**Singing stage android**

**Who it is for**
- Orchestras and theatres that rent a life-size humanoid to sing, recite and gesture among live musicians.
- Stagehands roll it on. It then performs on one spot.
- The first two are booked for next season. Face and costume will change after the first shows.

**Volume and cost**
- 10 a year, each built for under €45,000.

**Performance**
- Trunk turns 25° each way and bows 10°. Head turns 50° each way.
- Arms rise 110° forwards and 80° sideways, and go from hanging to level in 1.5 s, through hour-long sets.
- Each hand gestures with five fingers and holds 0.5 kg.
- The mouth opens 15 mm five times a second.
- It sees and hears people in front of it.

**Size and stability**
- Figure 1.6 to 2.05 m tall, with adult proportions.
- Rolls upright through doors 900 mm wide and 2,250 mm high.
- At most 100 kg.
- Stays upright when pushed with 50 N at shoulder height from any side, whatever its pose.

**Connections**
- 230 V mains through an IEC 60320 C13 lead, with 600 W for everything on board.
- RJ45 for show control, XLR for the house sound.
- Emergency stops on the robot and at the operator's desk, to IEC 60947-5-5, in 22 mm panel holes.

**Safety and looks**
- After a stop or a power cut, a raised arm must not drop on a neighbour.
- No wiring shows from the audience's side.

**Use and repair**
- Dry indoor stages.
- Worn parts are changed on tour with hand tools, with the robot standing.

The designer's answer:

**What the arms ask for**

The hardest steady load is an arm held level with 0.5 kg in the hand. I estimate 2.8 kg for the upper arm, 1.2 kg for the forearm and 0.3 kg for the hand. With centres at 0.12, 0.36 and 0.58 m and the load at 0.57 m, the shoulder must hold about 12 N m. Reaching 90°/s in 0.2 s adds about 4 N m for an arm of 0.5 kg m². Hour-long sets mean that the rated torque counts, not the peak.

A 100 W hollow strain-wave actuator gives 20 N m rated. Bus servos would be cheaper, but the largest I use gives 5 N m. So the money goes into strain-wave drives for the arms, and servos do the hands and head.

**Legs that only hold**

The figure performs on one spot, so its legs needn't move. Driven knees, bent with some 25 kg of body 0.2 m to one side, would ask 49 N m, or 25 N m a leg. That is beyond the shoulder drive, and the extra drives would add to the cost.

Each leg is a 50 × 3 mm steel tube. A 50 N push at the shoulder, 1.44 m above the deck, gives 72 N m, and a bow adds 38. Shared by two tubes of 4,900 mm³ section modulus, less the lowest screw holes, that is 12 MPa. The feet are the softer place, since their bolts span only 80 mm front to back. A bent stay therefore runs from each thigh to the rail 342 mm behind the leg.

**A base that doesn't tip**

The figure stands near the front, so that nothing hides its legs. Supply, computer and stop circuit sit in a box behind, where their weight helps.

Sideways, the outer front casters stand 175 mm from the centre, or 155 mm with the wheels trailing inwards. 78 kg × 9.81 × 0.155 m is 119 N m. Both arms reaching to one side, with the trunk turned and bowed that way, take away up to 27. That leaves 92 against 82 N m from the push. From behind, at least 42 kg of platform, centred 350 mm behind the front wheels, gives 144 N m. The figure adds 50, and a bow takes away 38.

Deck, floor and two 60 mm rails are welded into one closed section of S235. Aluminium would cost more and take away useful weight. Eight braked 50 mm casters stand in four pairs, so that, rolling straight ahead, a gap between boards catches one wheel of a pair at a time. A sheet hoop, 722 mm high, gives the stagehands something to push.

**A waist with a hole through it**

Cables of 8, 6 and 5 mm must pass the turning waist, and the shoulder drive's 12 mm bore is too small. I use a crossed-roller ring with a 44 mm way through its pulley. The gearmotor stands beside it and drives through a 20 to 60 tooth belt. At 20 N m the belt pulls 20 / 0.0477 = 420 N. Two rubber buffers end the travel.

For the bow, two level arms ask 24 N m. The lean at 15° adds 20 kg × 9.81 × 0.28 m × sin 15° = 14 N m. A 1,000 N screw actuator works on a lever of 53 mm leaning back and 70 mm leaning forwards, so it gives at least 53 N m. Its screw locks itself, so it needs no brake.

**Arms threaded by one harness**

Shoulder pitch, shoulder roll, upper-arm twist and forearm twist all have hollow drives. The harness runs through their bores, where turning only twists it. Loops outside would show and snag.

The elbow needs 3.6 N m. Its drive is 46 mm long, and on the elbow axis it would leave 16 mm between the cheeks for the forearm's ears and the harness. I put it 107 mm up the arm instead, behind a 20 to 30 tooth belt. The same actuator then serves twist and elbow, which saves a type.

**Fingers worked from the forearm**

The smallest servo measures 30 × 10 × 33 mm and even the thumb is only 24 mm across, so the motors can't sit in the fingers. Five servos in the forearm pull one tendon a finger, and elastic cords open the hand. One drive for three joints also serves the cost.

The tendons pass through the 11 mm bore of the wrist's cross. Two servos with push rods tilt the hand on that cross. Hand and load ask 0.6 N m of the wrist, which is rated at 2 N m.

**A head that keeps time**

The neck turns on a shaft in two ball bearings and carries the same cross as the wrists. Two servos in the head tilt it.

The lips lie about 100 mm from the jaw's pivot, so 15 mm is 8.6°. Five cycles a second peak at 135°/s, and the servo gives 250. It drives the jaw through a plain lever. Lower lip and chin swing as one. Eyes and brows are fixed.

**Skins and frames for ten a year**

There are 36 kinds of painted shell. At an assumed €4,000 a mould, tooling would add €14,400 to each of the first ten robots and freeze a face that will change. Sintered PA12 needs no tools.

Walls are 2.5 mm, and 3.5 mm in the head. Bosses are printed in, and M3 screws sit in deep wells. The long leg shells are printed lying aslant.

Platform sheets are cut by laser, folded and welded. Trunk and upper-arm frames are 6061-T6, shaped for cutting from two or three sides. The skull and forearm frames are sintered too. Tendon spools are turned from acetal.

**Power and stopping**

A 24 V supply gives 25 A, which is 600 W: 22 A for the drives and 3 A for the logic. Converters in the chest make 12 V and 7.4 V. Sending 20 A at 7.4 V up from the platform would need thicker cable than the 6.2 A it takes at 24 V. Drive power rises in the right leg, and data with the logic's power in the left.

Either stop button drops the drive power through a safety relay and contactor. The shoulders' spring brakes then close, while the computer stays on.

**Building and mending**

1. Weld and fill the platform, then bolt on the hoop and the legs with their stays, and close the lids.
2. Fit the pelvis plate, waist and torso frame.
3. Fit the leg shells from the thighs down and the trunk's from the pelvis up, then the head.
4. Fit each shoulder's yoke and roll drive. Build the rest of the arm with its hand on the bench, and thread harness and tendons before the shells close.
5. Bolt the arms on, fit the shoulder caps and set the encoders.

The platform's lids come off with the robot standing. The waist belt is an open length clamped at the back, so it changes without lifting the trunk.

**Check against the brief**

- **Trunk and head:** met, with 30° each way, a 15° bow and 60° each way.
- **Arms:** reach met, with 130° forwards and 95° sideways. Hanging to level takes about 1.2 s by calculation. For hour-long sets, 12 + 4 = 16 N m stays under the rated 20, but the drives' heat in closed shells has to be worked out.
- **Hands:** the drives carry 0.5 kg. The grip is to be tested.
- **Mouth:** met, with 26 mm of travel and speed to spare.
- **Seeing and hearing:** two chest cameras, one with microphones. Range in stage light and hearing among musicians are to be tested.
- **Size:** met in height and width, missed in the arms' proportions. The figure is 1,831 mm tall and the whole 2,031 mm. Width is 612 mm with the caster pedals turned out and the arms hanging. At 7.6 heads it is as tall as an adult, but its arms measure 698 mm, not the usual 0.44 × 1,831 = 806 mm. They must be made 108 mm longer, and the shoulders' load worked out again.
- **Mass:** 78 kg estimated, to be weighed.
- **Tipping:** met on paper, to be confirmed by a tilt test.
- **Connections:** met on the robot. The desk's stop button plugs into a socket there and is still to be chosen.
- **600 W:** to be tested. The supply gives it, but the large drives together are rated at 840 W, so the controller must limit them. The supply's own loss counts too, and the limit must leave room for it.
- **Arms after a stop:** missed. The shoulders have spring brakes, whose data must show that they hold a level arm's 12 N m. Elbow and twist drives have no brakes, to save weight and cost, so a forearm may sink. How fast is to be tested. The elbow and upper-arm twist drives must get spring brakes like the shoulders'; these add weight and cost, and the room between the elbow's cheeks and along the upper arm, and the shoulder's load, have to be worked out again. Hands and head lose power too, so a hand may let go and the head may nod. From a level arm 0.5 kg would fall 1.6 m, so each palm has a 4 mm eye on the little finger's side, for a safety cord to whatever the hand holds. Two 100 mm cords are to come with the robot. From above a raised hand, the fall can be twice the cord's length. If one gives 10 mm, it then catches 0.5 kg with 2 × 4.9 N × 210 / 10 = 206 N. Pulling at the eye's rim, that bends its root with 206 N × 8.8 mm / 54 mm³ = 34 MPa, of some 48 MPa for PA12. The notch there or a stiffer cord could use up the rest, so the eye has to be thickened and the cord's give set.
- **Hidden wiring:** to be tested with the arms raised.
- **Repair standing:** met for shells, lids and waist belt. The waist ring needs the trunk lifted off, but it won't wear out on tour. A bow's 38 N m on its 85 mm roller circle, the belt's 420 N and the trunk's weight load it like 1.4 kN. Assuming a rating of only 10 kN, it lasts (10 / 1.4)^(10/3) = 700 million turns, over a million hours at 45°/s. A caster needs the platform jacked up, and the elbow belt needs a cheek taken off. How to change worn tendons, and the cords glued into the fingers, is still to be worked out.
- **Cost:** not costed. A priced parts list must show that it stays under €45,000. Fixed legs, untooled shells, a steel base, shared drives and one servo a finger serve it.

Other weak spots: only the waist and the straight fingers have mechanical stops, so software must keep the hands off the body and the chin off the throat. Friction alone holds the waist's turn when power is off. The shells are vented, which suits dry stages only.

**Still open**

The model that follows doesn't have these yet:

- **Brakes in the arms:** hold up its release, and so next season's two robots.
- **Longer arms, and thicker eyes in the palms:** to be drawn.
- **Desk's stop button and safety cords:** to be chosen.

design.py (build123d, millimetres) builds the pieces and their assembly, and ends with product, the parts list, where each made piece names the folder of its shop programs. Its other words: bodies: what moves as one, the first standing still; joins: how the copies of a body hold; joints: a tree, each at 0 in the pose drawn; loops: pins that close a linkage; couples: gears, screws, belts and cables; cables: drawn only; order: each copy with the way it comes from, and how far; show: about six seconds of the product at work; yearly: how many are made in a year; spec: the ratings, loads, sizes and flows of such a product; drives: what moves each axis; tools: tool points with their payload; tolerances: datums, sizes and fits that matter, by piece. Part 1 of 5:

FILE: design.py
"""Singing stage android on a caster platform."""

import math
from bisect import bisect
from collections import defaultdict
from contextlib import contextmanager
from functools import cache
from itertools import accumulate

from build123d import *


# Sizes are in the robot's own frame: x to its left, y to its back, z up from the floor. It stands facing -x of the product.
FACING = -90
LEFT, RIGHT, BACK, FRONT, UP, DOWN = (1, 0, 0), (-1, 0, 0), (0, 1, 0), (0, -1, 0), (0, 0, 1), (0, 0, -1)
SIDES = {"left": 1, "right": -1}

# Screws: ISO 261 pitches, ISO 273 clearance holes, counterbores for ISO 4762 heads
PITCH = {2.5: 0.45, 3: 0.5, 4: 0.7, 5: 0.8, 6: 1, 8: 1.25, 10: 1.5}
CLEAR = {2.5: 2.9, 3: 3.4, 4: 4.5, 5: 5.5, 6: 6.6, 10: 11}
COUNTERBORE, ACROSS_FLATS = {3: 6, 4: 8, 5: 9.5}, {3: 5.5, 4: 7}
WASHER_M4 = (4.3, 9, 0.8)  # ISO 7089
PILOT = {2.2: 1.7, 2.9: 2.3}  # for tapping screws in nylon
LEAD_IN, SEAT_PRESS, SMALL_SEAT_PRESS, NYLON_PRESS, JOURNAL_PRESS = 0.4, 0.02, 0.01, 0.06, 0.01  # bearing seats lie near N7, and journals near m6

# Shells
WALL, SEAM, BOSS_D, GRIP, WELL_D, WELL_HOLE = 2.5, 1, 10, 4, 6.6, 3.6

# Platform
DECK_Z, DECK_T, DECK_TONGUE, FLOOR_Z, FLOOR_T, SKIRT_Z, SKIRT_T = 200, 5, 6, 131, 4, 128, 2
NOSE_Y, NOSE_X, NOSE_R, BOX_Y, BOX_X, BOX_T = -195, 160, 50, 255, 275, 3
BOX_FRONT_Z, BOX_RIDGE, BOX_REAR_Y, LID_T = 285, (545, 340), 612, 2
RAIL, RAIL_WALL, RAIL_Y = 60, 2, (-110, 520)
TRAY_X, TRAY_Y, TRAY_Z, TRAY_T = 150, (-95, 590), 78, 1.5
CASTERS = [(128, -135), (175, -50), (248, 483), (248, 577)]
CASTER_H, WHEEL_D, WHEEL_W, TRAIL, POST_D, POST_THREAD = 72, 50, 20, 20, 32, 18
HOOP_Y, HOOP_Z, HOOP_R, HOOP_T, HOOP_LEG, HOOP_ARCH_Z = (262, 470), 722, 35, 2.5, 32, 365
HOOP_SCREWS, CLINCH_HOLE = [(278, 262), (278, 160), (454, 295), (454, 160)], 6.4
FRONT_LID_TAB, REAR_LID_TABS, REAR_WALL_TAB, TAB = 85, (150, 265), 185, (20, 20, 4)  # along the slopes
EDGE_BREAK = 0.3  # the platform's sheets have their cut edges brushed off before the coat

# Legs
LEG_X, LEG_Y, TUBE_D, TUBE_WALL = 102, 28, 50, 3
FOOT_FLANGE, FOOT_BOLTS, HIP_FLANGE, HIP_PCD = (58, 104, 12), (17, 40), (76, 8), 63
ANKLE_Z, KNEE_Z, LEG_CABLE_Z = 307, 753, 1140
LUG, LUG_Z, LUG_X = (64, 20, 4), (793, 1024), 22
FOOT_SCREWS, SHIN_SCREWS, THIGH_SCREWS, KNEE_SCREW, HIP_SCREWS = (252, 282), (331, 502, 659), (830, 950), 742, (1112, 1180)
STAY_D, STAY_WALL, STAY_Y, STAY_R, STAY_KNEE_Z, STAY_SLOPE, STAY_PLUG = 32, 2, 370, 64, 925, 25, 25

# Waist
WAIST_Y, PELVIS_Z, PELVIS_T, RING_SINK = 22, 1216, 12, 4
RING, RING_PCD = (55, 120, 15), (65, 105)  # RU85 crossed-roller ring
BELT_PITCH, PITCH_LINE, GROOVE_R, GROOVE_DEPTH, BELT_BACK = 5, 0.57, 1.65, 2.2, 1.5  # HTD 5M
WAIST_TEETH, WAIST_CENTRES, WAIST_BELT_W, WAIST_TAKE_UP = (20, 60), 78.6, 15, 1.5  # 74 teeth of open belt, tensioned by sliding the motor
MOTOR_PCD, MOTOR_PILOT, MOTOR_SHAFT, MOTOR_KEY = 35, 25, 12, (4, 7.8)  # DIN 6885 key: its width, and the keyway's reach from the axis
RING_Z = PELVIS_Z + PELVIS_T - RING_SINK
PULLEY_Z, PULLEY_HUB, PULLEY_H = RING_Z + RING[2], 2, 18
TABLE_Z, TABLE_T = PULLEY_Z + PULLEY_H, 10
PITCH_Z, PITCH_LUG_X, PITCH_LUG_T, PITCH_LUG_BOLT = 1350, 59, 12, 18
RAM_FOOT, RAM_HEAD, RAM_EYE_W = (-46, 1287), (-12, 1505), 12
BEARING_6901, BEARING_6805 = (12, 24, 6, 15.8, 19.5), (25, 37, 7, 28.8, 32.5)  # bore, outside, width, the rings' shoulders

# Torso frame
FRAME_X, FRAME_T, FRAME_FRONT, FRAME_BACK, PLATE_T = 72, 6, -45, 95, 3
TOP_Z, TOP_T, TOP_Y, TOP_SCREWS = 1672, 8, (-28, 76), (-4, 68)
FRONT_SCREWS, BACK_SCREWS, PIVOT_PCD = (1505, 1560, 1610), (1505, 1565, 1625), 26
CHEST_SCREWS, CHEST_SIDE_SCREWS = [(67, 1486), (-67, 1486), (53, 1575)], [(125, 1479), (118, 1445)]
BACK_SHELL_SCREWS, COLLAR_SCREW_X = [(66, 1498), (66, 1632)], 62
SPEAKER_Z, SPEAKER_HOLES, FAN_Z, FAN_HOLES = 1525, 21, 1612, 16
MAIN_BOARD, MAIN_BOARD_Z, MAIN_BOARD_HOLES, SPACER_H = (112, 70), 1545, (51, 30), 6
MODULES = {"Converter 12 V": (-50, 1545), "Motion controller": (0, 1545), "Converter 7.4 V": (50, 1545)}
MODULE, MODULE_EAR = (32, 64, 20), 37
PCB_T = 1.6
# Plugs on the boards, as seen from their parts' side
MAIN_PLUGS = {"supply": (0, -28), "waist motor": (-34, -28), "ram": (-18, -28), "converter 12 V": (18, -28), "converter 7.4 V": (34, -28),
              "left arm": (-35, 28), "right arm": (35, 28), "left shoulder": (-49, 0), "right shoulder": (49, 0), "head": (-17, 24), "neck": (0, 24), "controller": (17, 24)}
UPRIGHT_PLUGS = ("head", "neck", "controller")
HUB_PLUGS, HUB_INLET, EAR_PLUG = [(x, y) for y in (-16, -9, -2, 5) for x in (-7, 7)][:7], (0, 9.8), 5

# Neck and head
NECK_Y, NECK_Z = 10, 1835
NECK_HOUSING_H, NECK_HOUSING_BORE, NECK_PCD, NECK_BORE, GEAR_PCD = 70, 33, 53, 11, 18
GEAR_MODULE, NECK_TEETH, GEAR_W, GEAR_Z, BACKLASH = 1, (30, 60), 8, 1661, 0.08
NECK_CRANK, JAW_PIVOT, JAW_SCREWS, JAW_X = (11, 75), (-22, 36), [(-74, 10), (-85, 4)], 26
MOUTH_Z, EYE, EAR, EAR_X, EAR_BOARD = 5, (32, 76), (-27, 74), 76, (16, 34)
FACE_SCREW, CAP_SCREW, SKULL_SCREW, BED_Y = (30, 132), (13, 138), (42, 104), (-6, 2)

# Arms
SHOULDER, UPPER_ARM, FOREARM = (198, 34, 1642), 260, 240
ARM_SEAM_Z, CUFF_Z = -86, -80
# Hollow strain-wave actuators: diameter, length, flange, bore, screw, circle on the flange, circle on the back
LARGE, MEDIUM, SMALL = (74, 56, 48, 12, 4, 36, 58), (52, 46, 30, 8, 3, 18, 42), (42, 40, 28, 8, 3, 19, 33)
YOKE_X, YOKE_T, ROLL_Y, BRACKET_T, TWIST_Z = FRAME_X + FRAME_T + LARGE[1] - SHOULDER[0], 6, 26, 7, -57
CAP_SCREW_Z = -30
# The arm's harness and the radius that it is laid to; its clip on the yoke; the roll drive's socket and the two grooves, in degrees inward from straight down
HARNESS_D, HARNESS_R, YOKE_CLIP_Z, ROLL_SOCKET, YOKE_GROOVE, FORK_GROOVE = 4.5, 14, -25, 30, 18, 60
ELBOW_PLATE_Z, ELBOW_PLATE_T, CHEEK_X, CHEEK_T, CHEEK_SCREW_Y = TWIST_Z - MEDIUM[1], 8, 31, 7, 14
ELBOW_TEETH, ELBOW_CENTRES, ELBOW_BELT_W, ELBOW_PULLEY_W, ELBOW_TAKE_UP = (20, 30), 107.2, 12, 12.5, 1  # belt 340-5M, tensioned by sliding the actuator
EAR_T, KNUCKLE_X, KNUCKLE_Z, KNUCKLE_Y, ELBOW_SHAFT_D, ELBOW_PCD = 5.5, (-17, 29.5), -36, 22, 14, 21
ARM_SHELL_SCREWS, ELBOW_COVER_SCREWS = [(17, -122), (14, -186)], (0, 20)
HUB_Z, HUB_D, HUB_H = KNUCKLE_Z - SMALL[1], 38, 12

# Bus servos: length, width, height, spline from the end, screws along and across, screw hole
SLIM, MINI, STANDARD = (30, 10, 33, 7, 18, 0, 2.4), (36, 15, 30, 8, 21, 0, 2.4), (40, 20, 38, 10, 24, 5, 3.4)
SPLINE_D, SPLINE_H, SERVO_LUG = 5.5, 4.5, (6, 8)  # the root of a 25-tooth spline; its teeth reach 5.9 and cut into the hubs, but are not drawn
FINGER_BED_Z, FINGER_SERVO_Y, FINGER_SERVO_PITCH, SPOOL_D, SPOOL_H, SPOOL_RIM, SPOOL_GROOVE = -113, -14, 11, 13, (6, 13), 1.2, 2.6
WRIST_CRANK, CRANK_Y, CRANK_R, CRANK_T = (8, 91), 10, 18, 5
FOREARM_SCREWS = {1: [(22, 14, -86), (-22, 14, -86), (0, 10, -200)], -1: [(22, -14, -86), (-22, -14, -86), (14, -8, -200), (-14, -8, -200)]}
HUB_BOARD, HUB_BOARD_AT, HUB_BOARD_HOLES = (32, 44), (23, -103), [(-11, 17), (11, 17)]

# Cross of the wrists and the neck
CROSS, CROSS_BORE, CROSS_GAP, CROSS_CHEEK, CROSS_BEARING = (26, 20, 8), 11, 0.5, 4, (3, 8, 4)
CROSS_MOUTH_R = 3  # the tendons bend over it, in the cross and in the palm
FORK_Z, FORK_T, FORK_SCREWS, FORK_LUG_X, BALL_Y, BALL_H = -20, 5, (8, 6.5), 10, 18, 4.5
FORK_CORNER = 2
FORK_HALF, FORK_REAR = FORK_LUG_X + FORK_CORNER, BALL_Y + 4

# Hands
KNUCKLES_Z, FINGER_PITCH, TONGUE_W, FINGER_GAP, PIN_D, KNUCKLE_PIN_D, TENDON_Y = -106, 22, 8, 0.4, 2, 3, 4.5
TENDON_D, LINER_D, CORD_D, HEEL, TENDON_HOLE = 0.8, 1.8, 2.5, 5.5, (1.5, 6.4)  # the heel of each tongue stops its joint at straight
LIP = 5  # the lips behind each joint end blunt, this far from its pin
FINGERS = ["little", "ring", "middle", "index"]
PHALANX = {"First phalanx": 40, "Short first phalanx": 31, "Middle phalanx": 28, "Fingertip": 24, "Thumb base": 42}
THUMB_ROOT, THUMB_WAY, THUMB_BEND = (30, -27, -44), (0.6, -0.45, -0.66), (-0.8, -0.4, -0.45)
HAND_SCREWS = [(27, -48), (-27, -48), (22, -80), (-22, -80)]
SAFETY_EYE = (-43.5, -12), 4, 9, 6  # for a cord to what the hand holds: its place, hole, width and height

# Joints: range from the rest pose, rated and peak N m, degrees a second.
# Only the waist and the straight fingers meet stops; elsewhere the controller ends the travel by the drives' absolute encoders.
# The controller keeps links apart where ranges add up: the chin off the throat, the hands off the body, the thumb off the fingers.
AXES = {"waist yaw": ((-30, 30), 20, 40, 45), "waist pitch": ((-5, 15), 50, 75, 30), "neck yaw": ((-60, 60), 2, 5, 120), "neck roll": ((-15, 15), 3, 5, 90),
        "neck pitch": ((-25, 25), 4, 6, 90), "jaw": ((0, 15), 1, 2, 250), "shoulder pitch": ((-30, 130), 20, 40, 90), "shoulder roll": ((0, 95), 20, 40, 90),
        "arm twist": ((-70, 70), 8, 11, 120), "elbow": ((0, 120), 10, 16, 120), "forearm twist": ((-90, 90), 2.5, 4.8, 180), "wrist flexion": ((-45, 45), 2, 4, 150),
        "wrist sideways": ((-20, 20), 2, 3.5, 150), **{finger: ((0, 80), 0.6, 1.5, 180) for finger in (*FINGERS, "thumb")}}
POSE = {"neck yaw": 22, "neck roll": 4, "neck pitch": 4,
        "left shoulder pitch": 15, "left shoulder roll": 18, "left arm twist": -6, "left elbow": 80, "left forearm twist": -48, "left wrist flexion": 22, "left wrist sideways": 4,
        "left thumb": 20, "left index": 12, "left middle": 12, "left ring": 20, "left little": 22,
        "right shoulder pitch": 8, "right shoulder roll": 14, "right arm twist": 14, "right elbow": 72, "right forearm twist": 2, "right wrist flexion": 30, "right wrist sideways": 4,
        "right thumb": 15, "right index": 15, "right middle": 15, "right ring": 22, "right little": 32}

# Skin: rows of height, x from and to, y from and to, fullness in front and behind (2 is an ellipse), and y of the widest line
FOOT = [(DECK_Z, -44, 44, -168, 96, 2.4, 3.8, -50), (211, -45, 45, -168, 96, 2.4, 3.8, -50), (225, -44, 44, -152, 96, 2.3, 3.4, -36), (240, -42, 42, -106, 95, 2.2, 3, -2),
        (256, -40, 40, -58, 94, 2.1, 2.6, 26), (280, -39, 39, -23, 93, 2.1, 2.3, 40), (ANKLE_Z, -38, 38, -10, 91, 2.1, 2.2, 42)]
SHIN = [(ANKLE_Z + SEAM, -38, 38, -10, 91, 2.1, 2.2, 42), (380, -38, 38, -6, 88, 2.1, 2.2, 42), (450, -41, 41, -7, 88, 2.1, 2.2, 42), (520, -47, 47, -13, 95, 2, 2.2, 42),
        (590, -51, 51, -24, 104, 2, 2.2, 42), (660, -50, 50, -38, 95, 2, 2.2, 32), (720, -51, 51, -48, 74, 2.1, 2.3, 16), (KNEE_Z - 2, -52, 52, -53, 64, 2.2, 2.4, 10)]
THIGH = [(KNEE_Z + 2, -55, 57, -60, 65, 2.3, 2.3, 4), (820, -61, 64, -67, 73, 2.2, 2.2, 4), (880, -71, 72, -76, 80, 2.2, 2.2, 4), (940, -82, 80, -85, 87, 2.2, 2.2, 4),
         (1000, -89, 80, -91, 91, 2.2, 2.2, 4), (1060, -96, 77, -88, 97, 2.2, 2.2, 8), (1110, -98, 73, -78, 103, 2.2, 2.3, 14), (1170, -98, 68, -64, 105, 2.2, 2.3, 18)]
HIP = [(1050, -62, 50, -52, 70, 2.3, 2.3, 20), (1090, -73, 58, -62, 76, 2.3, 2.3, 20), (1140, -74, 56, -58, 76, 2.3, 2.3, 20), (1180, -74, 50, -48, 76, 2.3, 2.3, 20), (1204, -70, 42, -38, 72, 2.3, 2.3, 20)]
PELVIS = [(1060, -175, 175, -42, 98, 2.1, 3.2, 18), (1092, -175, 175, -64, 104, 2.1, 3.2, 18), (1122, -174, 174, -82, 109, 2.1, 3.1, 18), (1160, -171, 171, -97, 111, 2.2, 2.9, 18),
          (1205, -164, 164, -105, 107, 2.3, 2.6, 14), (1240, -156, 156, -106, 98, 2.3, 2.4, 10), (1266, -148, 148, -104, 91, 2.3, 2.3, 8)]
ABDOMEN = [(1232, -152, 152, -104, 96, 2.3, 2.3, 8), (1262, -146, 146, -102, 89, 2.3, 2.3, 6), (1290, -135, 135, -100, 82, 2.25, 2.3, 4), (1330, -122, 122, -100, 79, 2.25, 2.3, 2),
           (1380, -118, 118, -101, 86, 2.2, 2.4, 4), (1425, -117, 117, -100, 96, 2.05, 2.4, 8), (1468, -110, 110, -93, 98, 1.9, 2.4, 12)]
TORSO = [(1420, -124, 124, -111, 101, 2, 2.4, 10), (1460, -131, 131, -116, 116, 2, 2.5, 12), (1505, -141, 141, -119, 130, 2, 2.6, 14), (1555, -150, 150, -114, 140, 2, 2.8, 22),
         (1590, -150, 150, -103, 143, 2.05, 2.8, 28), (1630, -150, 150, -84, 141, 2.1, 2.8, 36), (1662, -150, 150, -63, 134, 2.15, 2.8, 42), (1688, -147, 147, -44, 125, 2.2, 2.7, 46),
         (1703, -133, 133, -34, 119, 2, 2.5, 52), (1718, -112, 112, -29, 114, 1.85, 2.6, 62), (1738, -92, 92, -28, 107, 1.75, 2.6, 66), (1762, -70, 70, -30, 96, 1.8, 2.6, 58),
         (1790, -53, 53, -36, 78, 2, 2.4, 35), (1826, -46, 46, -40, 58, 2.1, 2, 10)]
HEAD = [(-45, -12, 12, -98, -76, 2.2, 2, -87), (-38, -26, 26, -107, -54, 2.2, 2, -80), (-20, -43, 43, -111, -14, 2.1, 2, -58), (0, -55, 55, -114, 40, 2.1, 2.2, -36),
        (20, -62, 62, -116, 60, 2.2, 2.3, -26), (45, -68, 68, -117, 66, 2.4, 2.3, -22), (75, -72, 72, -119, 73, 2.6, 2.2, -18), (100, -74, 74, -122, 79, 2.6, 2.2, -14),
        (128, -73, 73, -119, 80, 2.5, 2.1, -14), (156, -65, 65, -105, 71, 2.3, 2.1, -14), (179, -47, 47, -78, 51, 2.1, 2.1, -13), (191, -27, 27, -49, 24, 2, 2, -13), (196, -7, 7, -22, -4, 2, 2, -13)]
# Features of the face, in pairs where x isn't 0: x, height, half width, reach upward, reach downward, how far they stand out
FEATURES = [(0, 37, 12, 28, 8, 24), (0, 78, 10, 20, 18, 3), (15, 33, 6, 7, 5, 9), (31, 77, 17, 9, 12, -6.5), (29, 94, 24, 12, 6, 2), (44, 48, 18, 14, 24, 4.5),
            (0, 10, 21, 8, 3.5, 7), (0, -1, 18, 3.5, 6, 7), (0, -13, 18, 4, 5, -2), (0, -29, 19, 9, 10, 4), (28, 14, 6, 14, 12, -1.5)]
CAP = [(ARM_SEAM_Z + SEAM, -46, 46, -47, 47, 2.4, 2.4, 0), (-40, -46, 47, -50, 50, 2.5, 2.5, 0), (0, -46, 48, -52, 52, 2.6, 2.6, 0), (20, -44, 45, -50, 50, 2.6, 2.6, 0),
       (35, -37, 37, -44, 44, 2.5, 2.5, 0), (46, -25, 25, -31, 31, 2.3, 2.3, 0), (52, -7, 7, -9, 9, 2, 2, 0)]
ARM = [(-232, -42, 42, -41, 41, 2.7, 2.7, 0), (-190, -45, 45, -45, 45, 2.6, 2.6, 0), (-130, -46, 46, -47, 47, 2.6, 2.6, 0), (ARM_SEAM_Z - SEAM, -46, 46, -47, 47, 2.4, 2.4, 0)]
ELBOW = [(CUFF_Z + SEAM, -43, 43, -42, 42, 2.4, 2.4, 0), (-45, -41, 41, -40, 41, 2.6, 2.6, 0), (-20, -39, 39, -36, 39, 3, 3, 0), (4, -37, 37, -32, 35, 3.6, 3.6, 0)]
CUFF = [(-226, -33, 33, -27, 27, 2.6, 2.6, 0), (-190, -37, 37, -33, 33, 2.5, 2.5, 0), (-150, -41, 41, -39, 39, 2.5, 2.5, 0), (-110, -43, 43, -42, 42, 2.4, 2.4, 0), (CUFF_Z - SEAM, -43, 43, -42, 42, 2.4, 2.4, 0)]
HAND = [(-104, -46, 46, -12, 13, 4, 4, 0), (-88, -46, 46, -15, 16, 3.6, 3.4, 0), (-65, -44, 45, -19, 20, 3, 2.8, 0), (-40, -40, 41, -21, 23, 2.8, 2.6, 0), (-14, -32, 32, -18, 24, 2.8, 2.8, 0)]
SHIN_SEAM, THIGH_SEAM_Y, PELVIS_SEAM_Y, ABDOMEN_SEAM_Y, CHEST_SEAM_Y, COLLAR_SEAM_Y = (50, 24), 30, -25, 16, 17, 64
GROIN, GROIN_SLOPE = (20, 1066), 0.59
PELVIS_SCREWS, ABDOMEN_SCREWS, REAR_SCREW_X = (40, 1205), [(116, 1292), (106, 1400)], 30
POD_Y, CAMERA, LENS = -85, (107, 1620), (72, 1622)
CAMERA_PAD_Y, CAMERA_EARS, LENS_EARS = -64.5, [(-17, -7), (-17, 15)], [(0, 11), (0, -11)]


# ---------------------------------------------------------------- features

ON, UNDER = (Align.CENTER, Align.CENTER, Align.MIN), (Align.CENTER, Align.CENTER, Align.MAX)
FAR = 400


def seat(at, way=UP, x=None):
    """A place whose z points along way."""
    return Location(Plane(at, z_dir=way, x_dir=x))


def ring_of(d, count, z=0, start=0):
    return [(d / 2 * math.cos(a := math.radians(start + k * 360 / count)), d / 2 * math.sin(a), z) for k in range(count)]


def four_of(d, z=0):
    """The four places of a ring of six that lie off its x axis."""
    return [p for p in ring_of(d, 6, z) if abs(p[1]) > 1]


def corners(x, y, z=0):
    return [(i * x, j * y, z) for i in (1, -1) for j in (1, -1)]


def placed(place, points):
    return [(place * Pos(p)).position for p in points]


def both(points):
    """A half outline and its mirror image."""
    return [*points, *((-p[0], *p[1:]) for p in reversed(points) if p[0])]


def outline(points, plane=Plane.XY):
    """A polygon; a third number rounds that corner."""
    with BuildSketch(plane) as sketch:
        Polygon(*(p[:2] for p in points), align=None)
        for x, y, radius in (p for p in points if len(p) > 2):
            fillet(sketch.vertices().sort_by_distance((x, y, 0))[0], radius)
    return sketch.sketch


def lever(a, ra, b, rb, plane=Plane.XY):
    """Two circles and the tangents between them."""
    along = math.atan2(b[1] - a[1], b[0] - a[0])
    turn = math.acos((ra - rb) / math.dist(a, b))
    on = lambda c, r, side: (c[0] + r * math.cos(along + side * turn), c[1] + r * math.sin(along + side * turn))
    with BuildSketch(plane) as sketch:
        with BuildLine():
            Line(on(a, ra, 1), on(b, rb, 1))
            ThreePointArc(on(b, rb, 1), on(b, rb, 0), on(b, rb, -1))
            Line(on(b, rb, -1), on(a, ra, -1))
            ThreePointArc(on(a, ra, -1), on(a, -ra, 0), on(a, ra, 1))
        make_face()
    return sketch.sketch


def prism(points, axis, start=-FAR, end=FAR, grow=0):
    """An outline drawn out along "x" (points are y, z), "y" (x, z) or "z" (x, y)."""
    plane, way = {"x": (Plane.YZ.offset(start), LEFT), "y": (Plane.XZ.offset(-start), BACK), "z": (Plane.XY.offset(start), UP)}[axis]
    face = outline(points, plane).face()
    return Solid.extrude(Face(face.outer_wire().offset_2d(grow)) if grow else face, Vector(way) * (end - start))


def block(x, y, z, mode=Mode.ADD):
    """A box from and to."""
    with Locations((min(x), min(y), min(z))):
        Box(*(abs(b - a) for a, b in (x, y, z)), align=Align.MIN, mode=mode)


def posts(d, height, points, way=UP, mode=Mode.ADD):
    with Locations(*(seat(p, way) for p in points)):
        Cylinder(d / 2, height, align=ON, mode=mode)


def holes(d, depth, points, way=UP):
    """Holes into a face that looks along way."""
    with Locations(*(seat(p, way) for p in points)):
        Cylinder(d / 2, depth, align=UNDER, mode=Mode.SUBTRACT)


def tapped(m, depth, points, way=UP):
    """Blind threads, with the tap drill three pitches deeper."""
    holes(m, depth, points, way)
    holes(m - PITCH[m], depth + 3 * PITCH[m], points, way)


def sunk(m, depth, points, way=UP, deep=None):
    """Clearance holes with counterbores."""
    holes(CLEAR[m], depth, points, way)
    holes(COUNTERBORE[m], deep or m + 0.2, points, way)


def slots(width, take_up, depth, points):
    """Holes drawn out both ways along y, into a face that looks up."""
    with BuildSketch(Plane.XY.offset(tuple(points[0])[2])) as sketch:
        with Locations(*(tuple(p)[:2] for p in points)):
            SlotCenterToCenter(2 * take_up, width, rotation=90)
    extrude(sketch.sketch, -depth, mode=Mode.SUBTRACT)


def bearing_seat(d, depth, at, way=UP):
    holes(d - SEAT_PRESS, depth, [at], way)
    with Locations(seat(at, way)):
        Cone(d / 2 - 1, d / 2 + LEAD_IN, 1 + LEAD_IN, align=UNDER, mode=Mode.SUBTRACT)


def turned(profile):
    """Revolves points of diameter and height about z."""
    revolve(outline([(d / 2, z) for d, z in profile], Plane.XZ), Axis.Z)


def pitch_radius(teeth):
    return teeth * BELT_PITCH / math.tau


def pulley_face(teeth, z):
    """An HTD 5M pulley seen along its axis."""
    radius = pitch_radius(teeth) - PITCH_LINE
    with BuildSketch(Plane.XY.offset(z)) as sketch:
        Circle(radius)
        with PolarLocations(radius - GROOVE_DEPTH + GROOVE_R, teeth):
            Circle(GROOVE_R, mode=Mode.SUBTRACT)  # round grooves, which a drill cuts
    return sketch.sketch


def gear_face(teeth, z):
    """Involute teeth of 20 degrees, with a tooth on +x."""
    pitch, pressure = GEAR_MODULE * teeth / 2, math.radians(20)
    base, tip, root = pitch * math.cos(pressure), pitch + GEAR_MODULE, pitch - 1.25 * GEAR_MODULE
    involute = lambda r: math.tan(a := math.acos(min(base / r, 1))) - a
    half = lambda r: (math.pi * GEAR_MODULE - 2 * BACKLASH) / (4 * pitch) + involute(pitch) - involute(r)
    at = lambda r, k, side: (r * math.cos(a := k * math.tau / teeth + side * half(r)), r * math.sin(a), z)
    edges = []
    for k in range(teeth):
        edges += [Edge.make_three_point_arc(at(root, k, -1), at(pitch, k, -1), at(tip, k, -1)), Edge.make_three_point_arc(at(tip, k, -1), at(tip, k, 0), at(tip, k, 1)),
                  Edge.make_three_point_arc(at(tip, k, 1), at(pitch, k, 1), at(root, k, 1)), Edge.make_three_point_arc(at(root, k, 1), at(root, k + 0.5, 0), at(root, k + 1, -1))]
    return Face(Wire(edges))


def folded(points, t, plane):
    """The section of a bent sheet: points along its outside, turning left, each bend with its inner radius."""
    ways = [(Vector(b[:2]) - Vector(a[:2])).normalized() for a, b in zip(points, points[1:])]
    inward = [Vector(-w.Y, w.X) for w in (ways[0], *ways, ways[-1])]
    inner = [Vector(p[:2]) + (a + b) * (t / (1 + a.dot(b))) for p, a, b in zip(points, inward, inward[1:])]
    return outline([(*p[:2], *(r + t for r in p[2:])) for p in points] + [(q.X, q.Y, *p[2:]) for p, q in zip(points, inner)][::-1], plane)


def break_edges(sheet, t, size):
    """Both edges of each cut through a sheet t thick, screw holes apart. Size 0 leaves it as the laser cuts it."""
    across = lambda edge: abs(edge.length - t) < 1e-3
    cuts = [face for face in sheet.faces() if any(map(across, face.edges()))]
    if size:
        chamfer([edge for face in cuts for edge in face.edges() if not across(edge) and not (edge.is_closed and edge.radius < 6)], size)


def section(z, x0, x1, y0, y1, front, back, mid, count, relief, crowd):
    """A closed curve at height z. Its front stands out by the relief, and its points crowd there."""
    fine = []
    for k in range(481):
        s, c = math.sin(k * math.tau / 480), math.cos(k * math.tau / 480)
        power, depth = (2 / back, y1 - mid) if c > 0 else (2 / front, y0 - mid)
        fine.append(((x0 + x1) / 2 + (x1 - x0) / 2 * math.copysign(abs(s) ** power, s), mid + depth * abs(c) ** power))
    run, points = [0, *accumulate(map(math.dist, fine, fine[1:]))], []
    for k in range(count):
        s = run[-1] * (k / count + crowd * math.sin(k * math.tau / count) / math.tau)
        i = bisect(run, s) - 1
        x, y = (a + (b - a) * (s - run[i]) / (run[i + 1] - run[i]) for a, b in zip(fine[i], fine[i + 1]))
        points.append(Vector(x, y - (relief(x, z) * min((mid - y) / (mid - y0) * 1.3, 1) if relief and y < mid else 0), z))
    return Wire([Edge.make_spline(points, periodic=True, parameters=list(range(count + 1)))])


def even(rows, step):
    """Rows at even steps, on curves that pass through the given ones and never overshoot them."""
    steps = [math.hypot(b[0] - a[0], max(abs(v - u) for u, v in zip(a[1:5], b[1:5]))) for a, b in zip(rows, rows[1:])]
    rates = [[(v - u) / h for u, v in zip(a, b)] for a, b, h in zip(rows, rows[1:], steps)]
    slopes = [rates[0], *([2 * p * q / (p + q) if p * q > 0 else 0 for p, q in zip(a, b)] for a, b in zip(rates, rates[1:])), rates[-1]]
    out, count = [], max(round(sum(steps) / step), 6)
    for i in range(count):
        s, k = i * sum(steps) / (count - 1), 0
        while k < len(steps) - 1 and s > steps[k]:
            s, k = s - steps[k], k + 1
        t, h = s / steps[k], steps[k]
        out.append([(1 + 2 * t) * (1 - t) ** 2 * a + t * (1 - t) ** 2 * h * p + t * t * (3 - 2 * t) * b + t * t * (t - 1) * h * q for a, b, p, q in zip(rows[k], rows[k + 1], slopes[k], slopes[k + 1])])
    return out


def body(rows, step=20, count=24, relief=None, crowd=0):
    """A smooth solid through rows."""
    return Solid.make_loft([section(*row, count, relief, crowd) for row in even(rows, step)])


def room(rows, step=20, wall=WALL, shut=()):
    """The hollow inside body(rows). It runs out of both ends, but for those in shut: 0 the bottom, -1 the top."""
    inner = []
    for k, row in enumerate(rows):
        a, b = rows[max(k - 1, 0)], rows[min(k + 1, len(rows) - 1)]
        inner.append([row[0], *(row[i] + wall * math.hypot(1, (b[i] - a[i]) / (b[0] - a[0])) * (1 if i % 2 else -1) for i in range(1, 5)), *row[5:]])
    for end, way in ((0, -1), (-1, 1)):
        if end in shut:
            inner[end] = [rows[end][0] - way * (wall + 0.5), *rows[end][1:]]
        else:
            inner[end][0] += way
    return body(inner, step)


def shell(outside, inside, fixings=(), pilots=()):
    """A hollow body. Each fixing (point on the frame, way out) has a boss and a screw well; each pilot a boss for a tapping screw."""
    bosses = [Solid.make_cylinder(BOSS_D / 2, FAR, Plane(at, z_dir=way)) for at, way in (*fixings, *pilots)]
    with BuildPart() as hollow:
        add(outside)
        add(inside.cut(*bosses) if bosses else inside, mode=Mode.SUBTRACT)
        if fixings:
            add([well(at, way) for at, way in fixings], mode=Mode.SUBTRACT)
        for at, way in pilots:
            posts(PILOT[2.9], 14, [at], way, Mode.SUBTRACT)
    return hollow.part


def well(at, way):
    hole = Solid.make_cylinder(WELL_HOLE / 2, 2 * GRIP + 2, Plane(Vector(at) - Vector(way) * GRIP, z_dir=way))
    return hole.fuse(Solid.make_cylinder(WELL_D / 2, FAR, Plane(Vector(at) + Vector(way) * GRIP, z_dir=way)))


def trimmed(shape, keep, *cuts, lying=Location()):
    """The piece of a shell that lies in keep, less the cuts."""
    with BuildPart() as piece:
        add(shape)
        add(keep, mode=Mode.INTERSECT)
        for cut in cuts:
            add(cut, mode=Mode.SUBTRACT)
        add(lying * piece.solids().sort_by(SortBy.VOLUME)[-1], mode=Mode.REPLACE)
    return piece.part


def mirrored(shape):
    with BuildPart() as piece:
        add(shape.mirror(Plane.YZ))
    return piece.part


def slab(y0, y1):
    return Solid.make_box(2 * FAR, y1 - y0, 2600, Plane((-FAR, y0, -FAR)))


def rod(d, at, way, length=FAR):
    return Solid.make_cylinder(d / 2, length, Plane(at, z_dir=way))


# ---------------------------------------------------------------- leg shells, about x = 0 of the leg

# Shins and thighs are longer than the sintering chamber, and lie along its diagonal.
ASLANT = Plane((0, 0, 0), x_dir=(1, -1, 0), z_dir=(1, 1, 1.15)).location
SHIN_LIE, THIGH_LIE = ASLANT * Pos(0, 0, -(ANKLE_Z + KNEE_Z) / 2), ASLANT * Pos(0, 0, -LUG_Z[1])
TUBE_FRONT, TUBE_BACK = LEG_Y - TUBE_D / 2, LEG_Y + TUBE_D / 2


def on_tube(heights, side):
    return [((0, LEG_Y + side * TUBE_D / 2, z), (0, side, 0)) for z in heights]


def shin_seam(z):
    return SHIN_SEAM[0] + (SHIN_SEAM[1] - SHIN_SEAM[0]) * (z - DECK_Z) / (KNEE_Z - DECK_Z)


def shin_half(side):
    """All in front of (-1) or behind (1) the seam that runs up foot and shin."""
    low, high = DECK_Z - 10, KNEE_Z + 10
    return prism([(shin_seam(low) + side * SEAM, low), (shin_seam(high) + side * SEAM, high), (side * FAR, high), (side * FAR, low)], "x")


def star(z, across, along):
    """The notch where four shells meet."""
    y = shin_seam(z)
    return prism([(y - across, z), (y - 3.5, z + 4), (y, z + along), (y + 3.5, z + 4), (y + across, z), (y + 3.5, z - 4), (y, z - along), (y - 3.5, z - 4)], "x")


@cache
def foot():
    return shell(body(FOOT, 12, 36), room(FOOT, 12), on_tube(FOOT_SCREWS, -1) + on_tube(FOOT_SCREWS, 1))


@cache
def make_foot():
    return trimmed(foot(), shin_half(-1), star(ANKLE_Z, 12, 18))


@cache
def make_heel():
    return trimmed(foot(), shin_half(1), star(ANKLE_Z, 12, 18))


@cache
def shin():
    return shell(body(SHIN, 28), room(SHIN, 28), on_tube(SHIN_SCREWS, -1) + on_tube(SHIN_SCREWS[::2], 1))


@cache
def make_shin():
    kneecap = [prism([(s * 19, KNEE_Z), (s * 32, KNEE_Z), (s * 25, KNEE_Z - 14), (s * 21, KNEE_Z - 40), (s * 14, KNEE_Z - 52), (s * 18, KNEE_Z - 38)], "y", -FAR, 0) for s in (1, -1)]
    return trimmed(shin(), shin_half(-1), star(ANKLE_Z, 12, 18), star(KNEE_Z, 16, 24), kneecap, lying=SHIN_LIE)


@cache
def make_calf():
    hollow_of_knee = prism([(10, KNEE_Z + 1), (90, KNEE_Z - 26), (90, KNEE_Z + 1)], "x")
    return trimmed(shin(), shin_half(1), star(ANKLE_Z, 12, 18), hollow_of_knee, lying=SHIN_LIE)


def groin(x):
    """Height of the line between thigh and pelvis."""
    return GROIN[1] + GROIN_SLOPE * (x - GROIN[0])


THIGH_FIXINGS = [((s * LUG_X, TUBE_FRONT - LUG[2], z), FRONT) for z in LUG_Z for s in (1, -1)]
STAY_Z = LUG_Z[1] + 16


@cache
def thigh():
    hollow = shell(body(THIGH, 30), room(THIGH, 30), THIGH_FIXINGS + on_tube(THIGH_SCREWS, 1))
    return trimmed(hollow, prism([(-110, KNEE_Z), (110, KNEE_Z), (110, groin(LEG_X + 110)), (-70, groin(LEG_X - 70), 30), (-110, groin(GROIN[0]))], "y"))


@cache
def thigh_front():
    return trimmed(thigh(), slab(-FAR, THIGH_SEAM_Y - SEAM / 2))


@cache
def thigh_back():
    stay_notch = prism([(-19, STAY_Z - 32, 18), (19, STAY_Z - 32, 18), (19, PELVIS_Z), (-19, PELVIS_Z)], "y", TUBE_BACK, FAR)
    return trimmed(thigh(), slab(THIGH_SEAM_Y + SEAM / 2, FAR), stay_notch, prism([(30, KNEE_Z), (80, KNEE_Z), (80, KNEE_Z + 28)], "x"))


def laid_aslant(shape):
    with BuildPart() as piece:
        add(THIGH_LIE * shape)
    return piece.part


@cache
def make_left_thigh_front():
    return laid_aslant(thigh_front())


@cache
def make_right_thigh_front():
    return laid_aslant(mirrored(thigh_front()))


@cache
def make_left_thigh_back():
    return laid_aslant(thigh_back())


@cache
def make_right_thigh_back():
    return laid_aslant(mirrored(thigh_back()))


@cache
def make_knee_spacer():
    """A dark cuff behind the knee's gaps, open at the back to go round the tube."""
    with BuildPart() as spacer:
        with BuildSketch(Plane.XY.offset(KNEE_Z - 50)):
            with Locations((0, 8)):
                Ellipse(46, 48)
                Ellipse(46 - WALL, 48 - WALL, mode=Mode.SUBTRACT)
        extrude(amount=72)
        posts(16, 41, [(0, TUBE_FRONT + 3, KNEE_SCREW)], FRONT)
        block((-8, 8), (-38, TUBE_FRONT - 1), (KNEE_SCREW, KNEE_SCREW + 26 - GRIP))
        block((-TUBE_D / 2 - 1, TUBE_D / 2 + 1), (LEG_Y, 70), (KNEE_Z - 60, KNEE_Z + 30), Mode.SUBTRACT)
        holes(TUBE_D, 100, [(0, LEG_Y, KNEE_Z + 30)])
        add(well((0, TUBE_FRONT, KNEE_SCREW), FRONT), mode=Mode.SUBTRACT)
    return spacer.part


HIP_PAD_Y = -50


@cache
def make_left_hip_insert():
    pad_x, pad_z = PELVIS_SCREWS[0] - LEG_X, PELVIS_SCREWS[1]
    hub = Plane((20, -16, 1160), z_dir=(0.6, -1, 0.1))
    with BuildPart() as insert:
        add(trimmed(shell(body(HIP, 25), room(HIP, 25), on_tube(HIP_SCREWS, -1)), slab(-FAR, 40)))
        block((pad_x - 6, pad_x + 10), (HIP_PAD_Y, -4), (pad_z - 14, pad_z + 6))
        holes(PILOT[2.9], 11, [(pad_x, HIP_PAD_Y, pad_z)], FRONT)
        block((-90, -50), (12, 50), (LEG_CABLE_Z - 14, PELVIS_Z), Mode.SUBTRACT)  # for the cables
        with Locations(hub):
            Cylinder(21, 32, align=ON)
        with Locations(hub.offset(32)):
            Cylinder(16, 2, align=UNDER, mode=Mode.SUBTRACT)
            Cylinder(7, 2, align=UNDER)
    return insert.part


@cache
def make_right_hip_insert():
    return mirrored(make_left_hip_insert())


# ---------------------------------------------------------------- trunk shells

PELVIS_PLATE_Y, TABLE_BACK = (-84, 90), 70
PELVIS_FRONT_FIXINGS = [((s * PELVIS_SCREWS[0], HIP_PAD_Y, PELVIS_SCREWS[1]), FRONT) for s in (1, -1)]
PELVIS_PLATE_FIXINGS = [((0, PELVIS_PLATE_Y[0], PELVIS_Z + PELVIS_T / 2), FRONT)]
PELVIS_BACK_FIXINGS = [((s * 2 * REAR_SCREW_X, PELVIS_PLATE_Y[1], PELVIS_Z + PELVIS_T / 2), BACK) for s in (1, -1)]


def dish(lift):
    """All above the waist's seam, which is turned about the yaw axis."""
    with BuildPart() as above:
        turned([(0, 1236 + lift), (282, 1236 + lift), (302, 1258 + lift), (FAR, 1258 + lift), (FAR, 1500), (0, 1500)])
    return Pos(0, WAIST_Y) * above.solid()


@cache
def pelvis():
    hollow = shell(body(PELVIS, 22, 32), room(PELVIS, 22), PELVIS_FRONT_FIXINGS + PELVIS_PLATE_FIXINGS + PELVIS_BACK_FIXINGS)
    above_thighs = prism(both([(0, groin(32) + 2), (32, groin(32) + 2), (200, groin(200) + 2), (200, 1300)]), "y")
    arches = prism(both([(0, 1040), (200, 1040), (200, 1136), (158, 1170, 60), (132, 1186, 45), (82, 1175, 45), (62, 1122, 80), (36, 1091, 40)]), "y", -FAR, 2)
    return trimmed(hollow, above_thighs, dish(0), arches)


@cache
def make_pelvis_front():
    """The notches are cut square to the wall, and the rim keeps a land where it rises to them."""
    notches = [Rot(0, 0, s * 45) * prism([(s * 18, 1232, 5), (s * 55.5, 1232, 5), (s * 69, 1270), (s * 16, 1270)], "y", -FAR, 0) for s in (1, -1)]
    lands = [prism([(s * 78, 1237), (s * 85, 1235.5), (s * 112, 1254), (s * 78, 1254)], "y", -FAR, 0) for s in (1, -1)]
    key_holes = [rod(17, (s * 110, -20, 1205), (s * 0.8, -1, 0)) for s in (1, -1)]
    return trimmed(pelvis(), slab(-FAR, PELVIS_SEAM_Y - SEAM / 2), notches, lands, key_holes, rod(5, (0, -60, 1122), FRONT))


@cache
def make_pelvis_back():
    return trimmed(pelvis(), slab(PELVIS_SEAM_Y + SEAM / 2, FAR), rod(6, (-FAR / 2, 2, 1247), LEFT))


ABDOMEN_FIXINGS = [((s * REAR_SCREW_X, TABLE_BACK, TABLE_Z + TABLE_T / 2), BACK) for s in (1, -1)]
ABDOMEN_TIES = [((s * x, ABDOMEN_SEAM_Y, z), BACK) for x, z in ABDOMEN_SCREWS for s in (1, -1)]


@cache
def abdomen():
    hollow = shell(body(ABDOMEN, 22, 32), room(ABDOMEN, 22), ABDOMEN_FIXINGS + ABDOMEN_TIES, [(at, FRONT) for at, way in ABDOMEN_TIES])
    return trimmed(hollow, dish(2), prism([(200, 1423), (10, 1423), (-60, 1436), (-88, 1464), (-200, 1464), (-200, 1500), (200, 1500)], "x"))


@cache
def make_abdomen_front():
    return trimmed(abdomen(), slab(-FAR, ABDOMEN_SEAM_Y))


@cache
def make_abdomen_back():
    return trimmed(abdomen(), slab(ABDOMEN_SEAM_Y, FAR))


CHEST_FIXINGS = [((x, FRAME_FRONT - PLATE_T, z), FRONT) for x, z in CHEST_SCREWS]
CHEST_TIES = [((s * x, CHEST_SEAM_Y, z), FRONT) for x, z in CHEST_SIDE_SCREWS for s in (1, -1)]
BACK_FIXINGS = [((s * x, FRAME_BACK + PLATE_T, z), BACK) for x, z in BACK_SHELL_SCREWS for s in (1, -1)]
COLLAR_FIXINGS = [((s * COLLAR_SCREW_X, TOP_Y[0], TOP_Z + TOP_T / 2), FRONT) for s in (1, -1)]
NAPE_FIXINGS = [((s * REAR_SCREW_X, TOP_Y[1], TOP_Z + TOP_T / 2), BACK) for s in (1, -1)]
ARMPIT_Z, NAPE_Z = 1562, 1662
THROAT = both([(0, 1680), (32, 1687, 60), (78, 1719), (78, 1840)])
THROAT_SIDE = [(42, 1707), (30, 1727, 20), (26, 1752, 60), (24.5, 1793, 80), (17, 1841)]  # seen from 45 degrees aside


def bib(gap):
    """The chest's edge from the front: under the arms, up beside the shoulders, and down to a point below the throat."""
    return both([(0, 1400), (200, 1400), (200, ARMPIT_Z + gap), (147, ARMPIT_Z + gap), (126 + gap, 1586 + gap, 12), (124 + gap, 1686 + gap), (74, 1673 + gap), (22, 1664 + gap, 20), (0, 1653 + gap)])


def breast_relief(x, z):
    """The ridge under the breast muscles, from armpit to breastbone."""
    above = z - 1556 - 32 * abs(x / 130) ** 1.5
    return 5 * math.exp(-((above / (9 if above > 0 else 28)) ** 2))


@cache
def torso():
    hollow = shell(body(TORSO, 9, 40, breast_relief), room(TORSO, 14), CHEST_FIXINGS + CHEST_TIES + BACK_FIXINGS + COLLAR_FIXINGS + NAPE_FIXINGS, [(at, BACK) for at, way in CHEST_TIES])
    arm_holes = [rod(94, (s * 110, *SHOULDER[1:]), (s, 0, 0)) for s in (1, -1)]
    rib_arch = prism(both([(70, 1410), (70, 1425), (46, 1428, 30), (26, 1455, 40)]), "y", -FAR, 0)
    return trimmed(hollow, Solid.make_box(2 * FAR, 2 * FAR, 500, Plane((-FAR, -FAR, 1426))), arm_holes, rib_arch)


def grille():
    """Holes before the loudspeaker, on five arcs that hang from a point."""
    return [(r * math.sin(a), SPEAKER_Z + 26 - r * math.cos(a)) for r, half, count in ((20, 50, 6), (29, 66, 11), (39, 68, 15), (49, 38, 11), (58, 17, 6))
            for a in (math.radians(half * (2 * k / (count - 1) - 1)) for k in range(count))]


@cache
def make_chest():
    x, z = CAMERA
    pod = prism([(LENS[0] - 15, z + 42, 8), (x + 15, z + 50, 12), (x + 15, z - 50, 13), (x - 15, z - 50, 13), (x - 15, z - 12, 6), (LENS[0] - 15, z - 12, 10)], "y", POD_Y, -20)
    with BuildPart() as chest:
        add(trimmed(torso(), prism(bib(0), "y", -FAR, CHEST_SEAM_Y)))
        add(pod.cut(room(TORSO, 14, WALL / 2)))
        block((LENS[0] - 6, x - 10), (POD_Y + WALL, CAMERA_PAD_Y), (z - 13, z + 20))
        block((LENS[0] - 9, x - 10), (CAMERA_PAD_Y, -30), (z - 13, z + 20), Mode.SUBTRACT)
        holes(PILOT[2.2], 7, [(u + i, CAMERA_PAD_Y, v + j) for (u, v), ears in ((CAMERA, CAMERA_EARS), (LENS, LENS_EARS)) for i, j in ears], BACK)
        block((x - 10.5, x + 10.5), (POD_Y + WALL, 0), (z - 43, z + 43), Mode.SUBTRACT)
        add(prism([(x - 6, z - 41, 5.5), (x + 6, z - 41, 5.5), (x + 6, z + 41, 5.5), (x - 6, z + 41, 5.5)], "y", -FAR, POD_Y + 2 * WALL), mode=Mode.SUBTRACT)
        add([rod(d, (u, -52, v), FRONT) for d, u, v in ((15, *LENS), (5, LENS[0], z + 26), (3, 89, z + 26), (3, 89, z + 4), (6, 0, 1467), (5, 60, 1456), (5, -60, 1456))]
            + [rod(3.4, (u, -90, v), FRONT) for u, v in grille()], mode=Mode.SUBTRACT)
    return chest.part


def before_nape(gap):
    return prism([(-FAR, 1400), (CHEST_SEAM_Y, 1400), (CHEST_SEAM_Y, ARMPIT_Z), (COLLAR_SEAM_Y + gap, ARMPIT_Z + 12 - gap), (COLLAR_SEAM_Y + gap, 1700), (54 + gap, 1750), (22 + gap, 1840), (-FAR, 1840)], "x")


def throat_room():
    """Its sides are cut square to the wall, so that they leave no feather edge."""
    side = Rot(0, 0, 45) * prism([*THROAT_SIDE, (FAR, 1841), (FAR, THROAT_SIDE[0][1])], "y")
    return prism(THROAT, "y", -FAR, 20).cut(side, side.mirror(Plane.YZ))


@cache
def make_collar():
    with BuildPart() as collar:
        add(trimmed(torso(), before_nape(0), prism(bib(SEAM), "y"), throat_room()))
        chamfer([collar.edges().sort_by_distance((s * 126, -45, 1630))[0] for s in (1, -1)], 1.2)  # the slanting seams beside the chest end blunt
    return collar.part


@cache
def make_throat():
    return trimmed(torso(), throat_room())


@cache
def make_back():
    vents = [prism([(-36, z - 2, 1.9), (36, z - 2, 1.9), (36, z + 2, 1.9), (-36, z + 2, 1.9)], "y", 105, FAR) for z in range(FAN_Z - 20, FAN_Z + 21, 10)]
    return trimmed(torso(), prism([(0, 1400), (FAR, 1400), (FAR, NAPE_Z), (0, NAPE_Z)], "x"), before_nape(SEAM), vents)


@cache
def make_nape():
    return trimmed(torso(), prism([(0, NAPE_Z + SEAM), (FAR, NAPE_Z + SEAM), (FAR, 1840), (0, 1840)], "x"), before_nape(SEAM))


# ---------------------------------------------------------------- head, about the neck's cross

FACE_PILOTS = [((s * FACE_SCREW[0], BED_Y[0], FACE_SCREW[1]), FRONT) for s in (1, -1)]
CAP_FIXINGS = [((s * CAP_SCREW[0], BED_Y[1], CAP_SCREW[1]), BACK) for s in (1, -1)]
SKULL_FIXINGS = [((s * SKULL_SCREW[0], BED_Y[1], SKULL_SCREW[1]), BACK) for s in (1, -1)]
MASK = [(-200, -60), (-108, -60), (-88, -42), (-32, 24, 30), (-6, 30, 8), (4, 116, 16), (-44, 116, 20), (-84, 152, 30), (-200, 152)]
BROW = both([(0, 140), (12, 141, 20), (28, 153), (28, 170)])
SCALP = [(-200, 165), (-80, 165, 30), (-40, 132, 30), (20, 131, 40), (200, 106), (200, 250), (-200, 250)]
OCCIPUT = [(24, -20), (200, -20), (200, 80), (24, 84, 14)]


def face_relief(x, z):
    return sum(out * math.exp(-((x - s * u) / wide) ** 2 - ((z - v) / (up if z > v else down)) ** 2) for u, v, wide, up, down, out in FEATURES for s in ((1, -1) if u else (1,)))


@cache
def head():
    neck_room = body([(-56, -69, 69, -80, 88, 2, 2, 0), (-25, -62, 62, -72, 74, 2, 2, 0), (0, -55, 55, -60, 60, 2, 2, 0), (17, -49, 49, -50, 50, 2, 2, 0)])
    inside = room([(-36, -12, 12, -92, -72, 2, 2, -82), *HEAD[2:]], 12, WALL + 1, (-1,))
    eye_room = [Solid.make_sphere(22, Plane((s * EYE[0], -104, EYE[1]))) for s in (1, -1)]
    return shell(body(HEAD, 5, 60, face_relief, 0.7).cut(neck_room), inside.cut(*eye_room), CAP_FIXINGS + SKULL_FIXINGS, FACE_PILOTS)


def chin(gap):
    # The lower lip and chin are rigid and swing down as one, between two seams
    return prism([(-JAW_X - gap, -60), (JAW_X + gap, -60), (JAW_X + gap, MOUTH_Z + gap + 1), (12, MOUTH_Z + gap - 1, 30), (-12, MOUTH_Z + gap - 1, 30), (-JAW_X - gap, MOUTH_Z + gap + 1)], "y", -FAR, -40)


def mask_room(gap):
    return prism(MASK, "x", grow=gap).cut(prism(BROW, "y", -FAR, -60, -gap))


def ear_outline(grow):
    """About the middle of the ear."""
    return [(-27 - grow, 28 + grow, 8 + grow), (-3, 34 + grow, 20 + grow), (20 + grow, 28 + grow, 8 + grow), (15 + grow, -31 - grow, 8 + grow), (-14 - grow, -31 - grow, 10 + grow)]


EAR_SEAT = EAR_X - 4


@cache
def make_mask():
    with BuildPart() as face:
        add(trimmed(head(), mask_room(0).fuse(*(rod(BOSS_D + 2, Vector(at) + Vector(BACK), way, 95) for at, way in FACE_PILOTS)), chin(0.7)))
        for s in (1, -1):
            at = Pos(0, *EAR)
            add(at * prism(ear_outline(4), "x", *sorted((s * 61, s * EAR_X))))
            add([at * prism(ear_outline(0.2), "x", *sorted((s * EAR_SEAT, s * 90))), at * prism(ear_outline(-3), "x", *sorted((s * 50, s * 89)))], mode=Mode.SUBTRACT)
            x, z = s * EYE[0], EYE[1]
            lids = prism([(x - 15, z - 1), (x - 5, z + 6.5, 14), (x + 6, z + 6.5, 14), (x + 15, z - 1), (x + 5, z - 5.5, 16), (x - 5, z - 5.5, 16)], "y", -140, -99)
            add([lids.cut(Solid.make_sphere(18, Plane((x - s * 2, -91, z))))], mode=Mode.SUBTRACT)
            add(rod(8, (x, -76, z + 0.5), FRONT), mode=Mode.SUBTRACT)
    return face.part


JAW_LEVER_X = MINI[2] / 2


@cache
def make_jaw():
    with BuildPart() as jaw:
        throat_way = prism([(-90, -60), (0, -60), (0, -16), (-80, -16)], "x")  # so that it sings with its head bowed
        add(trimmed(head(), chin(0), throat_way))
        add(prism([(-107, -14), (-107, 1), (-92, 2), (-74, 16, 5), (-64, 9, 5), (-90, -14)], "x", JAW_LEVER_X - 9, JAW_LEVER_X))
        holes(PILOT[2.9], 9, [(JAW_LEVER_X, *p) for p in JAW_SCREWS], LEFT)
    return jaw.part


@cache
def make_skull():
    """The dark frame of the head: round the face, over the brow, and round the back."""
    ears = Pos(0, *EAR) * prism(ear_outline(4.5), "x")
    return trimmed(head(), slab(-FAR, FAR), mask_room(0.5), prism(SCALP, "x"), prism(OCCIPUT, "x"), chin(1.5), ears)


@cache
def make_skull_cap():
    return trimmed(head(), Pos(0, 0, 0.3) * prism(SCALP, "x"))


@cache
def make_occiput():
    return trimmed(head(), prism(OCCIPUT, "x"))


EAR_LENS, EAR_POST = (11, 19, 3), 13

@cache
def make_left_ear():
    with BuildPart() as ear:
        loft([outline(ear_outline(0), Plane.YZ), outline(ear_outline(0), Plane.YZ.offset(4)), outline(ear_outline(-5), Plane.YZ.offset(7))], ruled=True)
        posts(6, 4, [(0, 0, s * EAR_POST) for s in (1, -1)], RIGHT)
        holes(PILOT[2.2], 7, [(-4, 0, s * EAR_POST) for s in (1, -1)], RIGHT)
        with BuildSketch(Plane.YZ.offset(7)):
            RectangleRounded(EAR_LENS[0] + 0.3, EAR_LENS[1] + 0.3, 4)
        extrude(amount=-EAR_LENS[2], mode=Mode.SUBTRACT)
        with BuildSketch(Plane.YZ):
            RectangleRounded(EAR_LENS[0] - 3, EAR_LENS[1] - 3, 3)
        extrude(amount=7, mode=Mode.SUBTRACT)
    return ear.part


@cache
def make_right_ear():
    return mirrored(make_left_ear())


@cache
def make_ear_lens():
    with BuildPart() as lens:
        with BuildSketch():
            RectangleRounded(*EAR_LENS[:2], 4)
        extrude(amount=EAR_LENS[2])
    return lens.part


# ---------------------------------------------------------------- arm shells, about their joints

FORK_FRONT = ROLL_Y - LARGE[1] - BRACKET_T
SHOULDER_FORK_R = MEDIUM[0] / 2 + 1


def cap_fixings(s):
    return [((0, FORK_FRONT, CAP_SCREW_Z), FRONT), ((s * SHOULDER_FORK_R, -20, TWIST_Z + BRACKET_T / 2), (s, 0, 0))]


@cache
def make_left_shoulder_cap():
    hollow = shell(body(CAP, 9), room(CAP, 9, shut=(-1,)), cap_fixings(1))
    open_side = prism([(-40, -90), (36, -90), (36, 39, 12), (-40, 39, 12)], "x", -FAR, -10)
    yoke_slot = prism([(-80, 0), (0, 0), (38, 46), (38, 80), (-80, 80)], "y", ROLL_Y - 2, ROLL_Y + BRACKET_T + 2)
    return trimmed(hollow, slab(-FAR, FAR), open_side, yoke_slot)


@cache
def make_right_shoulder_cap():
    return mirrored(make_left_shoulder_cap())


def arm_fixings(side):
    return [((s * (CHEEK_X + CHEEK_T), side * y, z), (s, 0, 0)) for y, z in ARM_SHELL_SCREWS for s in (1, -1)]


@cache
def upper_arm():
    with BuildPart() as arm:
        add(shell(body(ARM, 30), room(ARM, 30), arm_fixings(1) + arm_fixings(-1)))
        add(prism([(-26, -240), (26, -240), (26, -200, 10), (-26, -200, 10)], "x"), mode=Mode.SUBTRACT)
    return arm.part


@cache
def make_biceps_shell():
    crook = rod(90, (0, 0, -UPPER_ARM), (0, -math.sin(math.radians(120)), 0.5))
    return trimmed(upper_arm(), slab(-FAR, -SEAM / 2), crook)


@cache
def make_triceps_shell():
    return trimmed(upper_arm(), slab(SEAM / 2, FAR))


ELBOW_COVER_FIXINGS = [((x, KNUCKLE_Y, KNUCKLE_Z + BRACKET_T / 2), BACK) for x in ELBOW_COVER_SCREWS]


@cache
def make_elbow_cover():
    crook = prism([(-60, 10), (12, 10), (12, -22), (-60, -66)], "x")
    cheeks = [prism([(-60, 10), (24, 10), (24, -24, 16), (-60, -68)], "x", *sorted((s * (CHEEK_X - 1), s * 60))) for s in (1, -1)]
    return trimmed(shell(body(ELBOW, 16), room(ELBOW, 16), ELBOW_COVER_FIXINGS), slab(-FAR, FAR), crook, cheeks)


@cache
def cuff():
    hollow = shell(body(CUFF, 24), room(CUFF, 24), [(at, (0, side, 0)) for side, points in FOREARM_SCREWS.items() for at in points])
    return trimmed(hollow, slab(-FAR, FAR), prism([(-25, -230), (25, -230), (18, -212, 14), (-18, -212, 14)], "y"))


@cache
def make_outer_forearm_shell():
    return trimmed(cuff(), slab(SEAM / 2, FAR))


@cache
def make_inner_forearm_shell():
    return trimmed(cuff(), slab(-FAR, -SEAM / 2))


# ---------------------------------------------------------------- hands, about the wrist's cross

HAND_SEAM_Y, KNUCKLE_R, PALM_HALF, THUMB_INLET = -7, 8.5, 2 * FINGER_PITCH - 3, Vector(7, -2, -35)
CHANNELS = [(TENDON_D + 1.2, -TENDON_Y), (CORD_D + 0.5, TENDON_Y)]
HAND_FIXINGS = [((x, 4, z), BACK) for x, z in HAND_SCREWS]


def finger_x(k):
    return (k - 1.5) * FINGER_PITCH


def thumb_place(s):
    """The thumb's root: it points along -z and bends toward -y."""
    root, way, bend = (Vector(s * v[0], *v[1:]) for v in (THUMB_ROOT, THUMB_WAY, THUMB_BEND))
    return Location(Plane(root, z_dir=-way, x_dir=bend.cross(way)))


def joint_room(radius, z, way, x0, x1):
    """The room that the other half of a finger joint sweeps; way is 1 in the nearer piece, -1 in the farther."""
    r = radius + FINGER_GAP
    return prism([(-3 * r, z + way * r), (r, z + way * r, r - 0.1), (r, z - way * 2 * r), (-3 * r, z - way * 2 * r)], "x", x0, x1)


def knuckle(length, half):
    r = KNUCKLE_R
    return prism([(-r, -r, r - 0.1), (r, -r, r - 0.1), (r, length), (-r, length)], "x", -half, half)


def tongue_room(radius, z, x=0):
    sides = x - TONGUE_W / 2 - FINGER_GAP, x + TONGUE_W / 2 + FINGER_GAP
    heel_room = prism([(0, z + HEEL + 0.2), (15, z + HEEL + 0.2), (15, z - 2 * radius), (0, z - 2 * radius)], "x", *sides)
    return joint_room(radius, z, 1, *sides).fuse(heel_room)
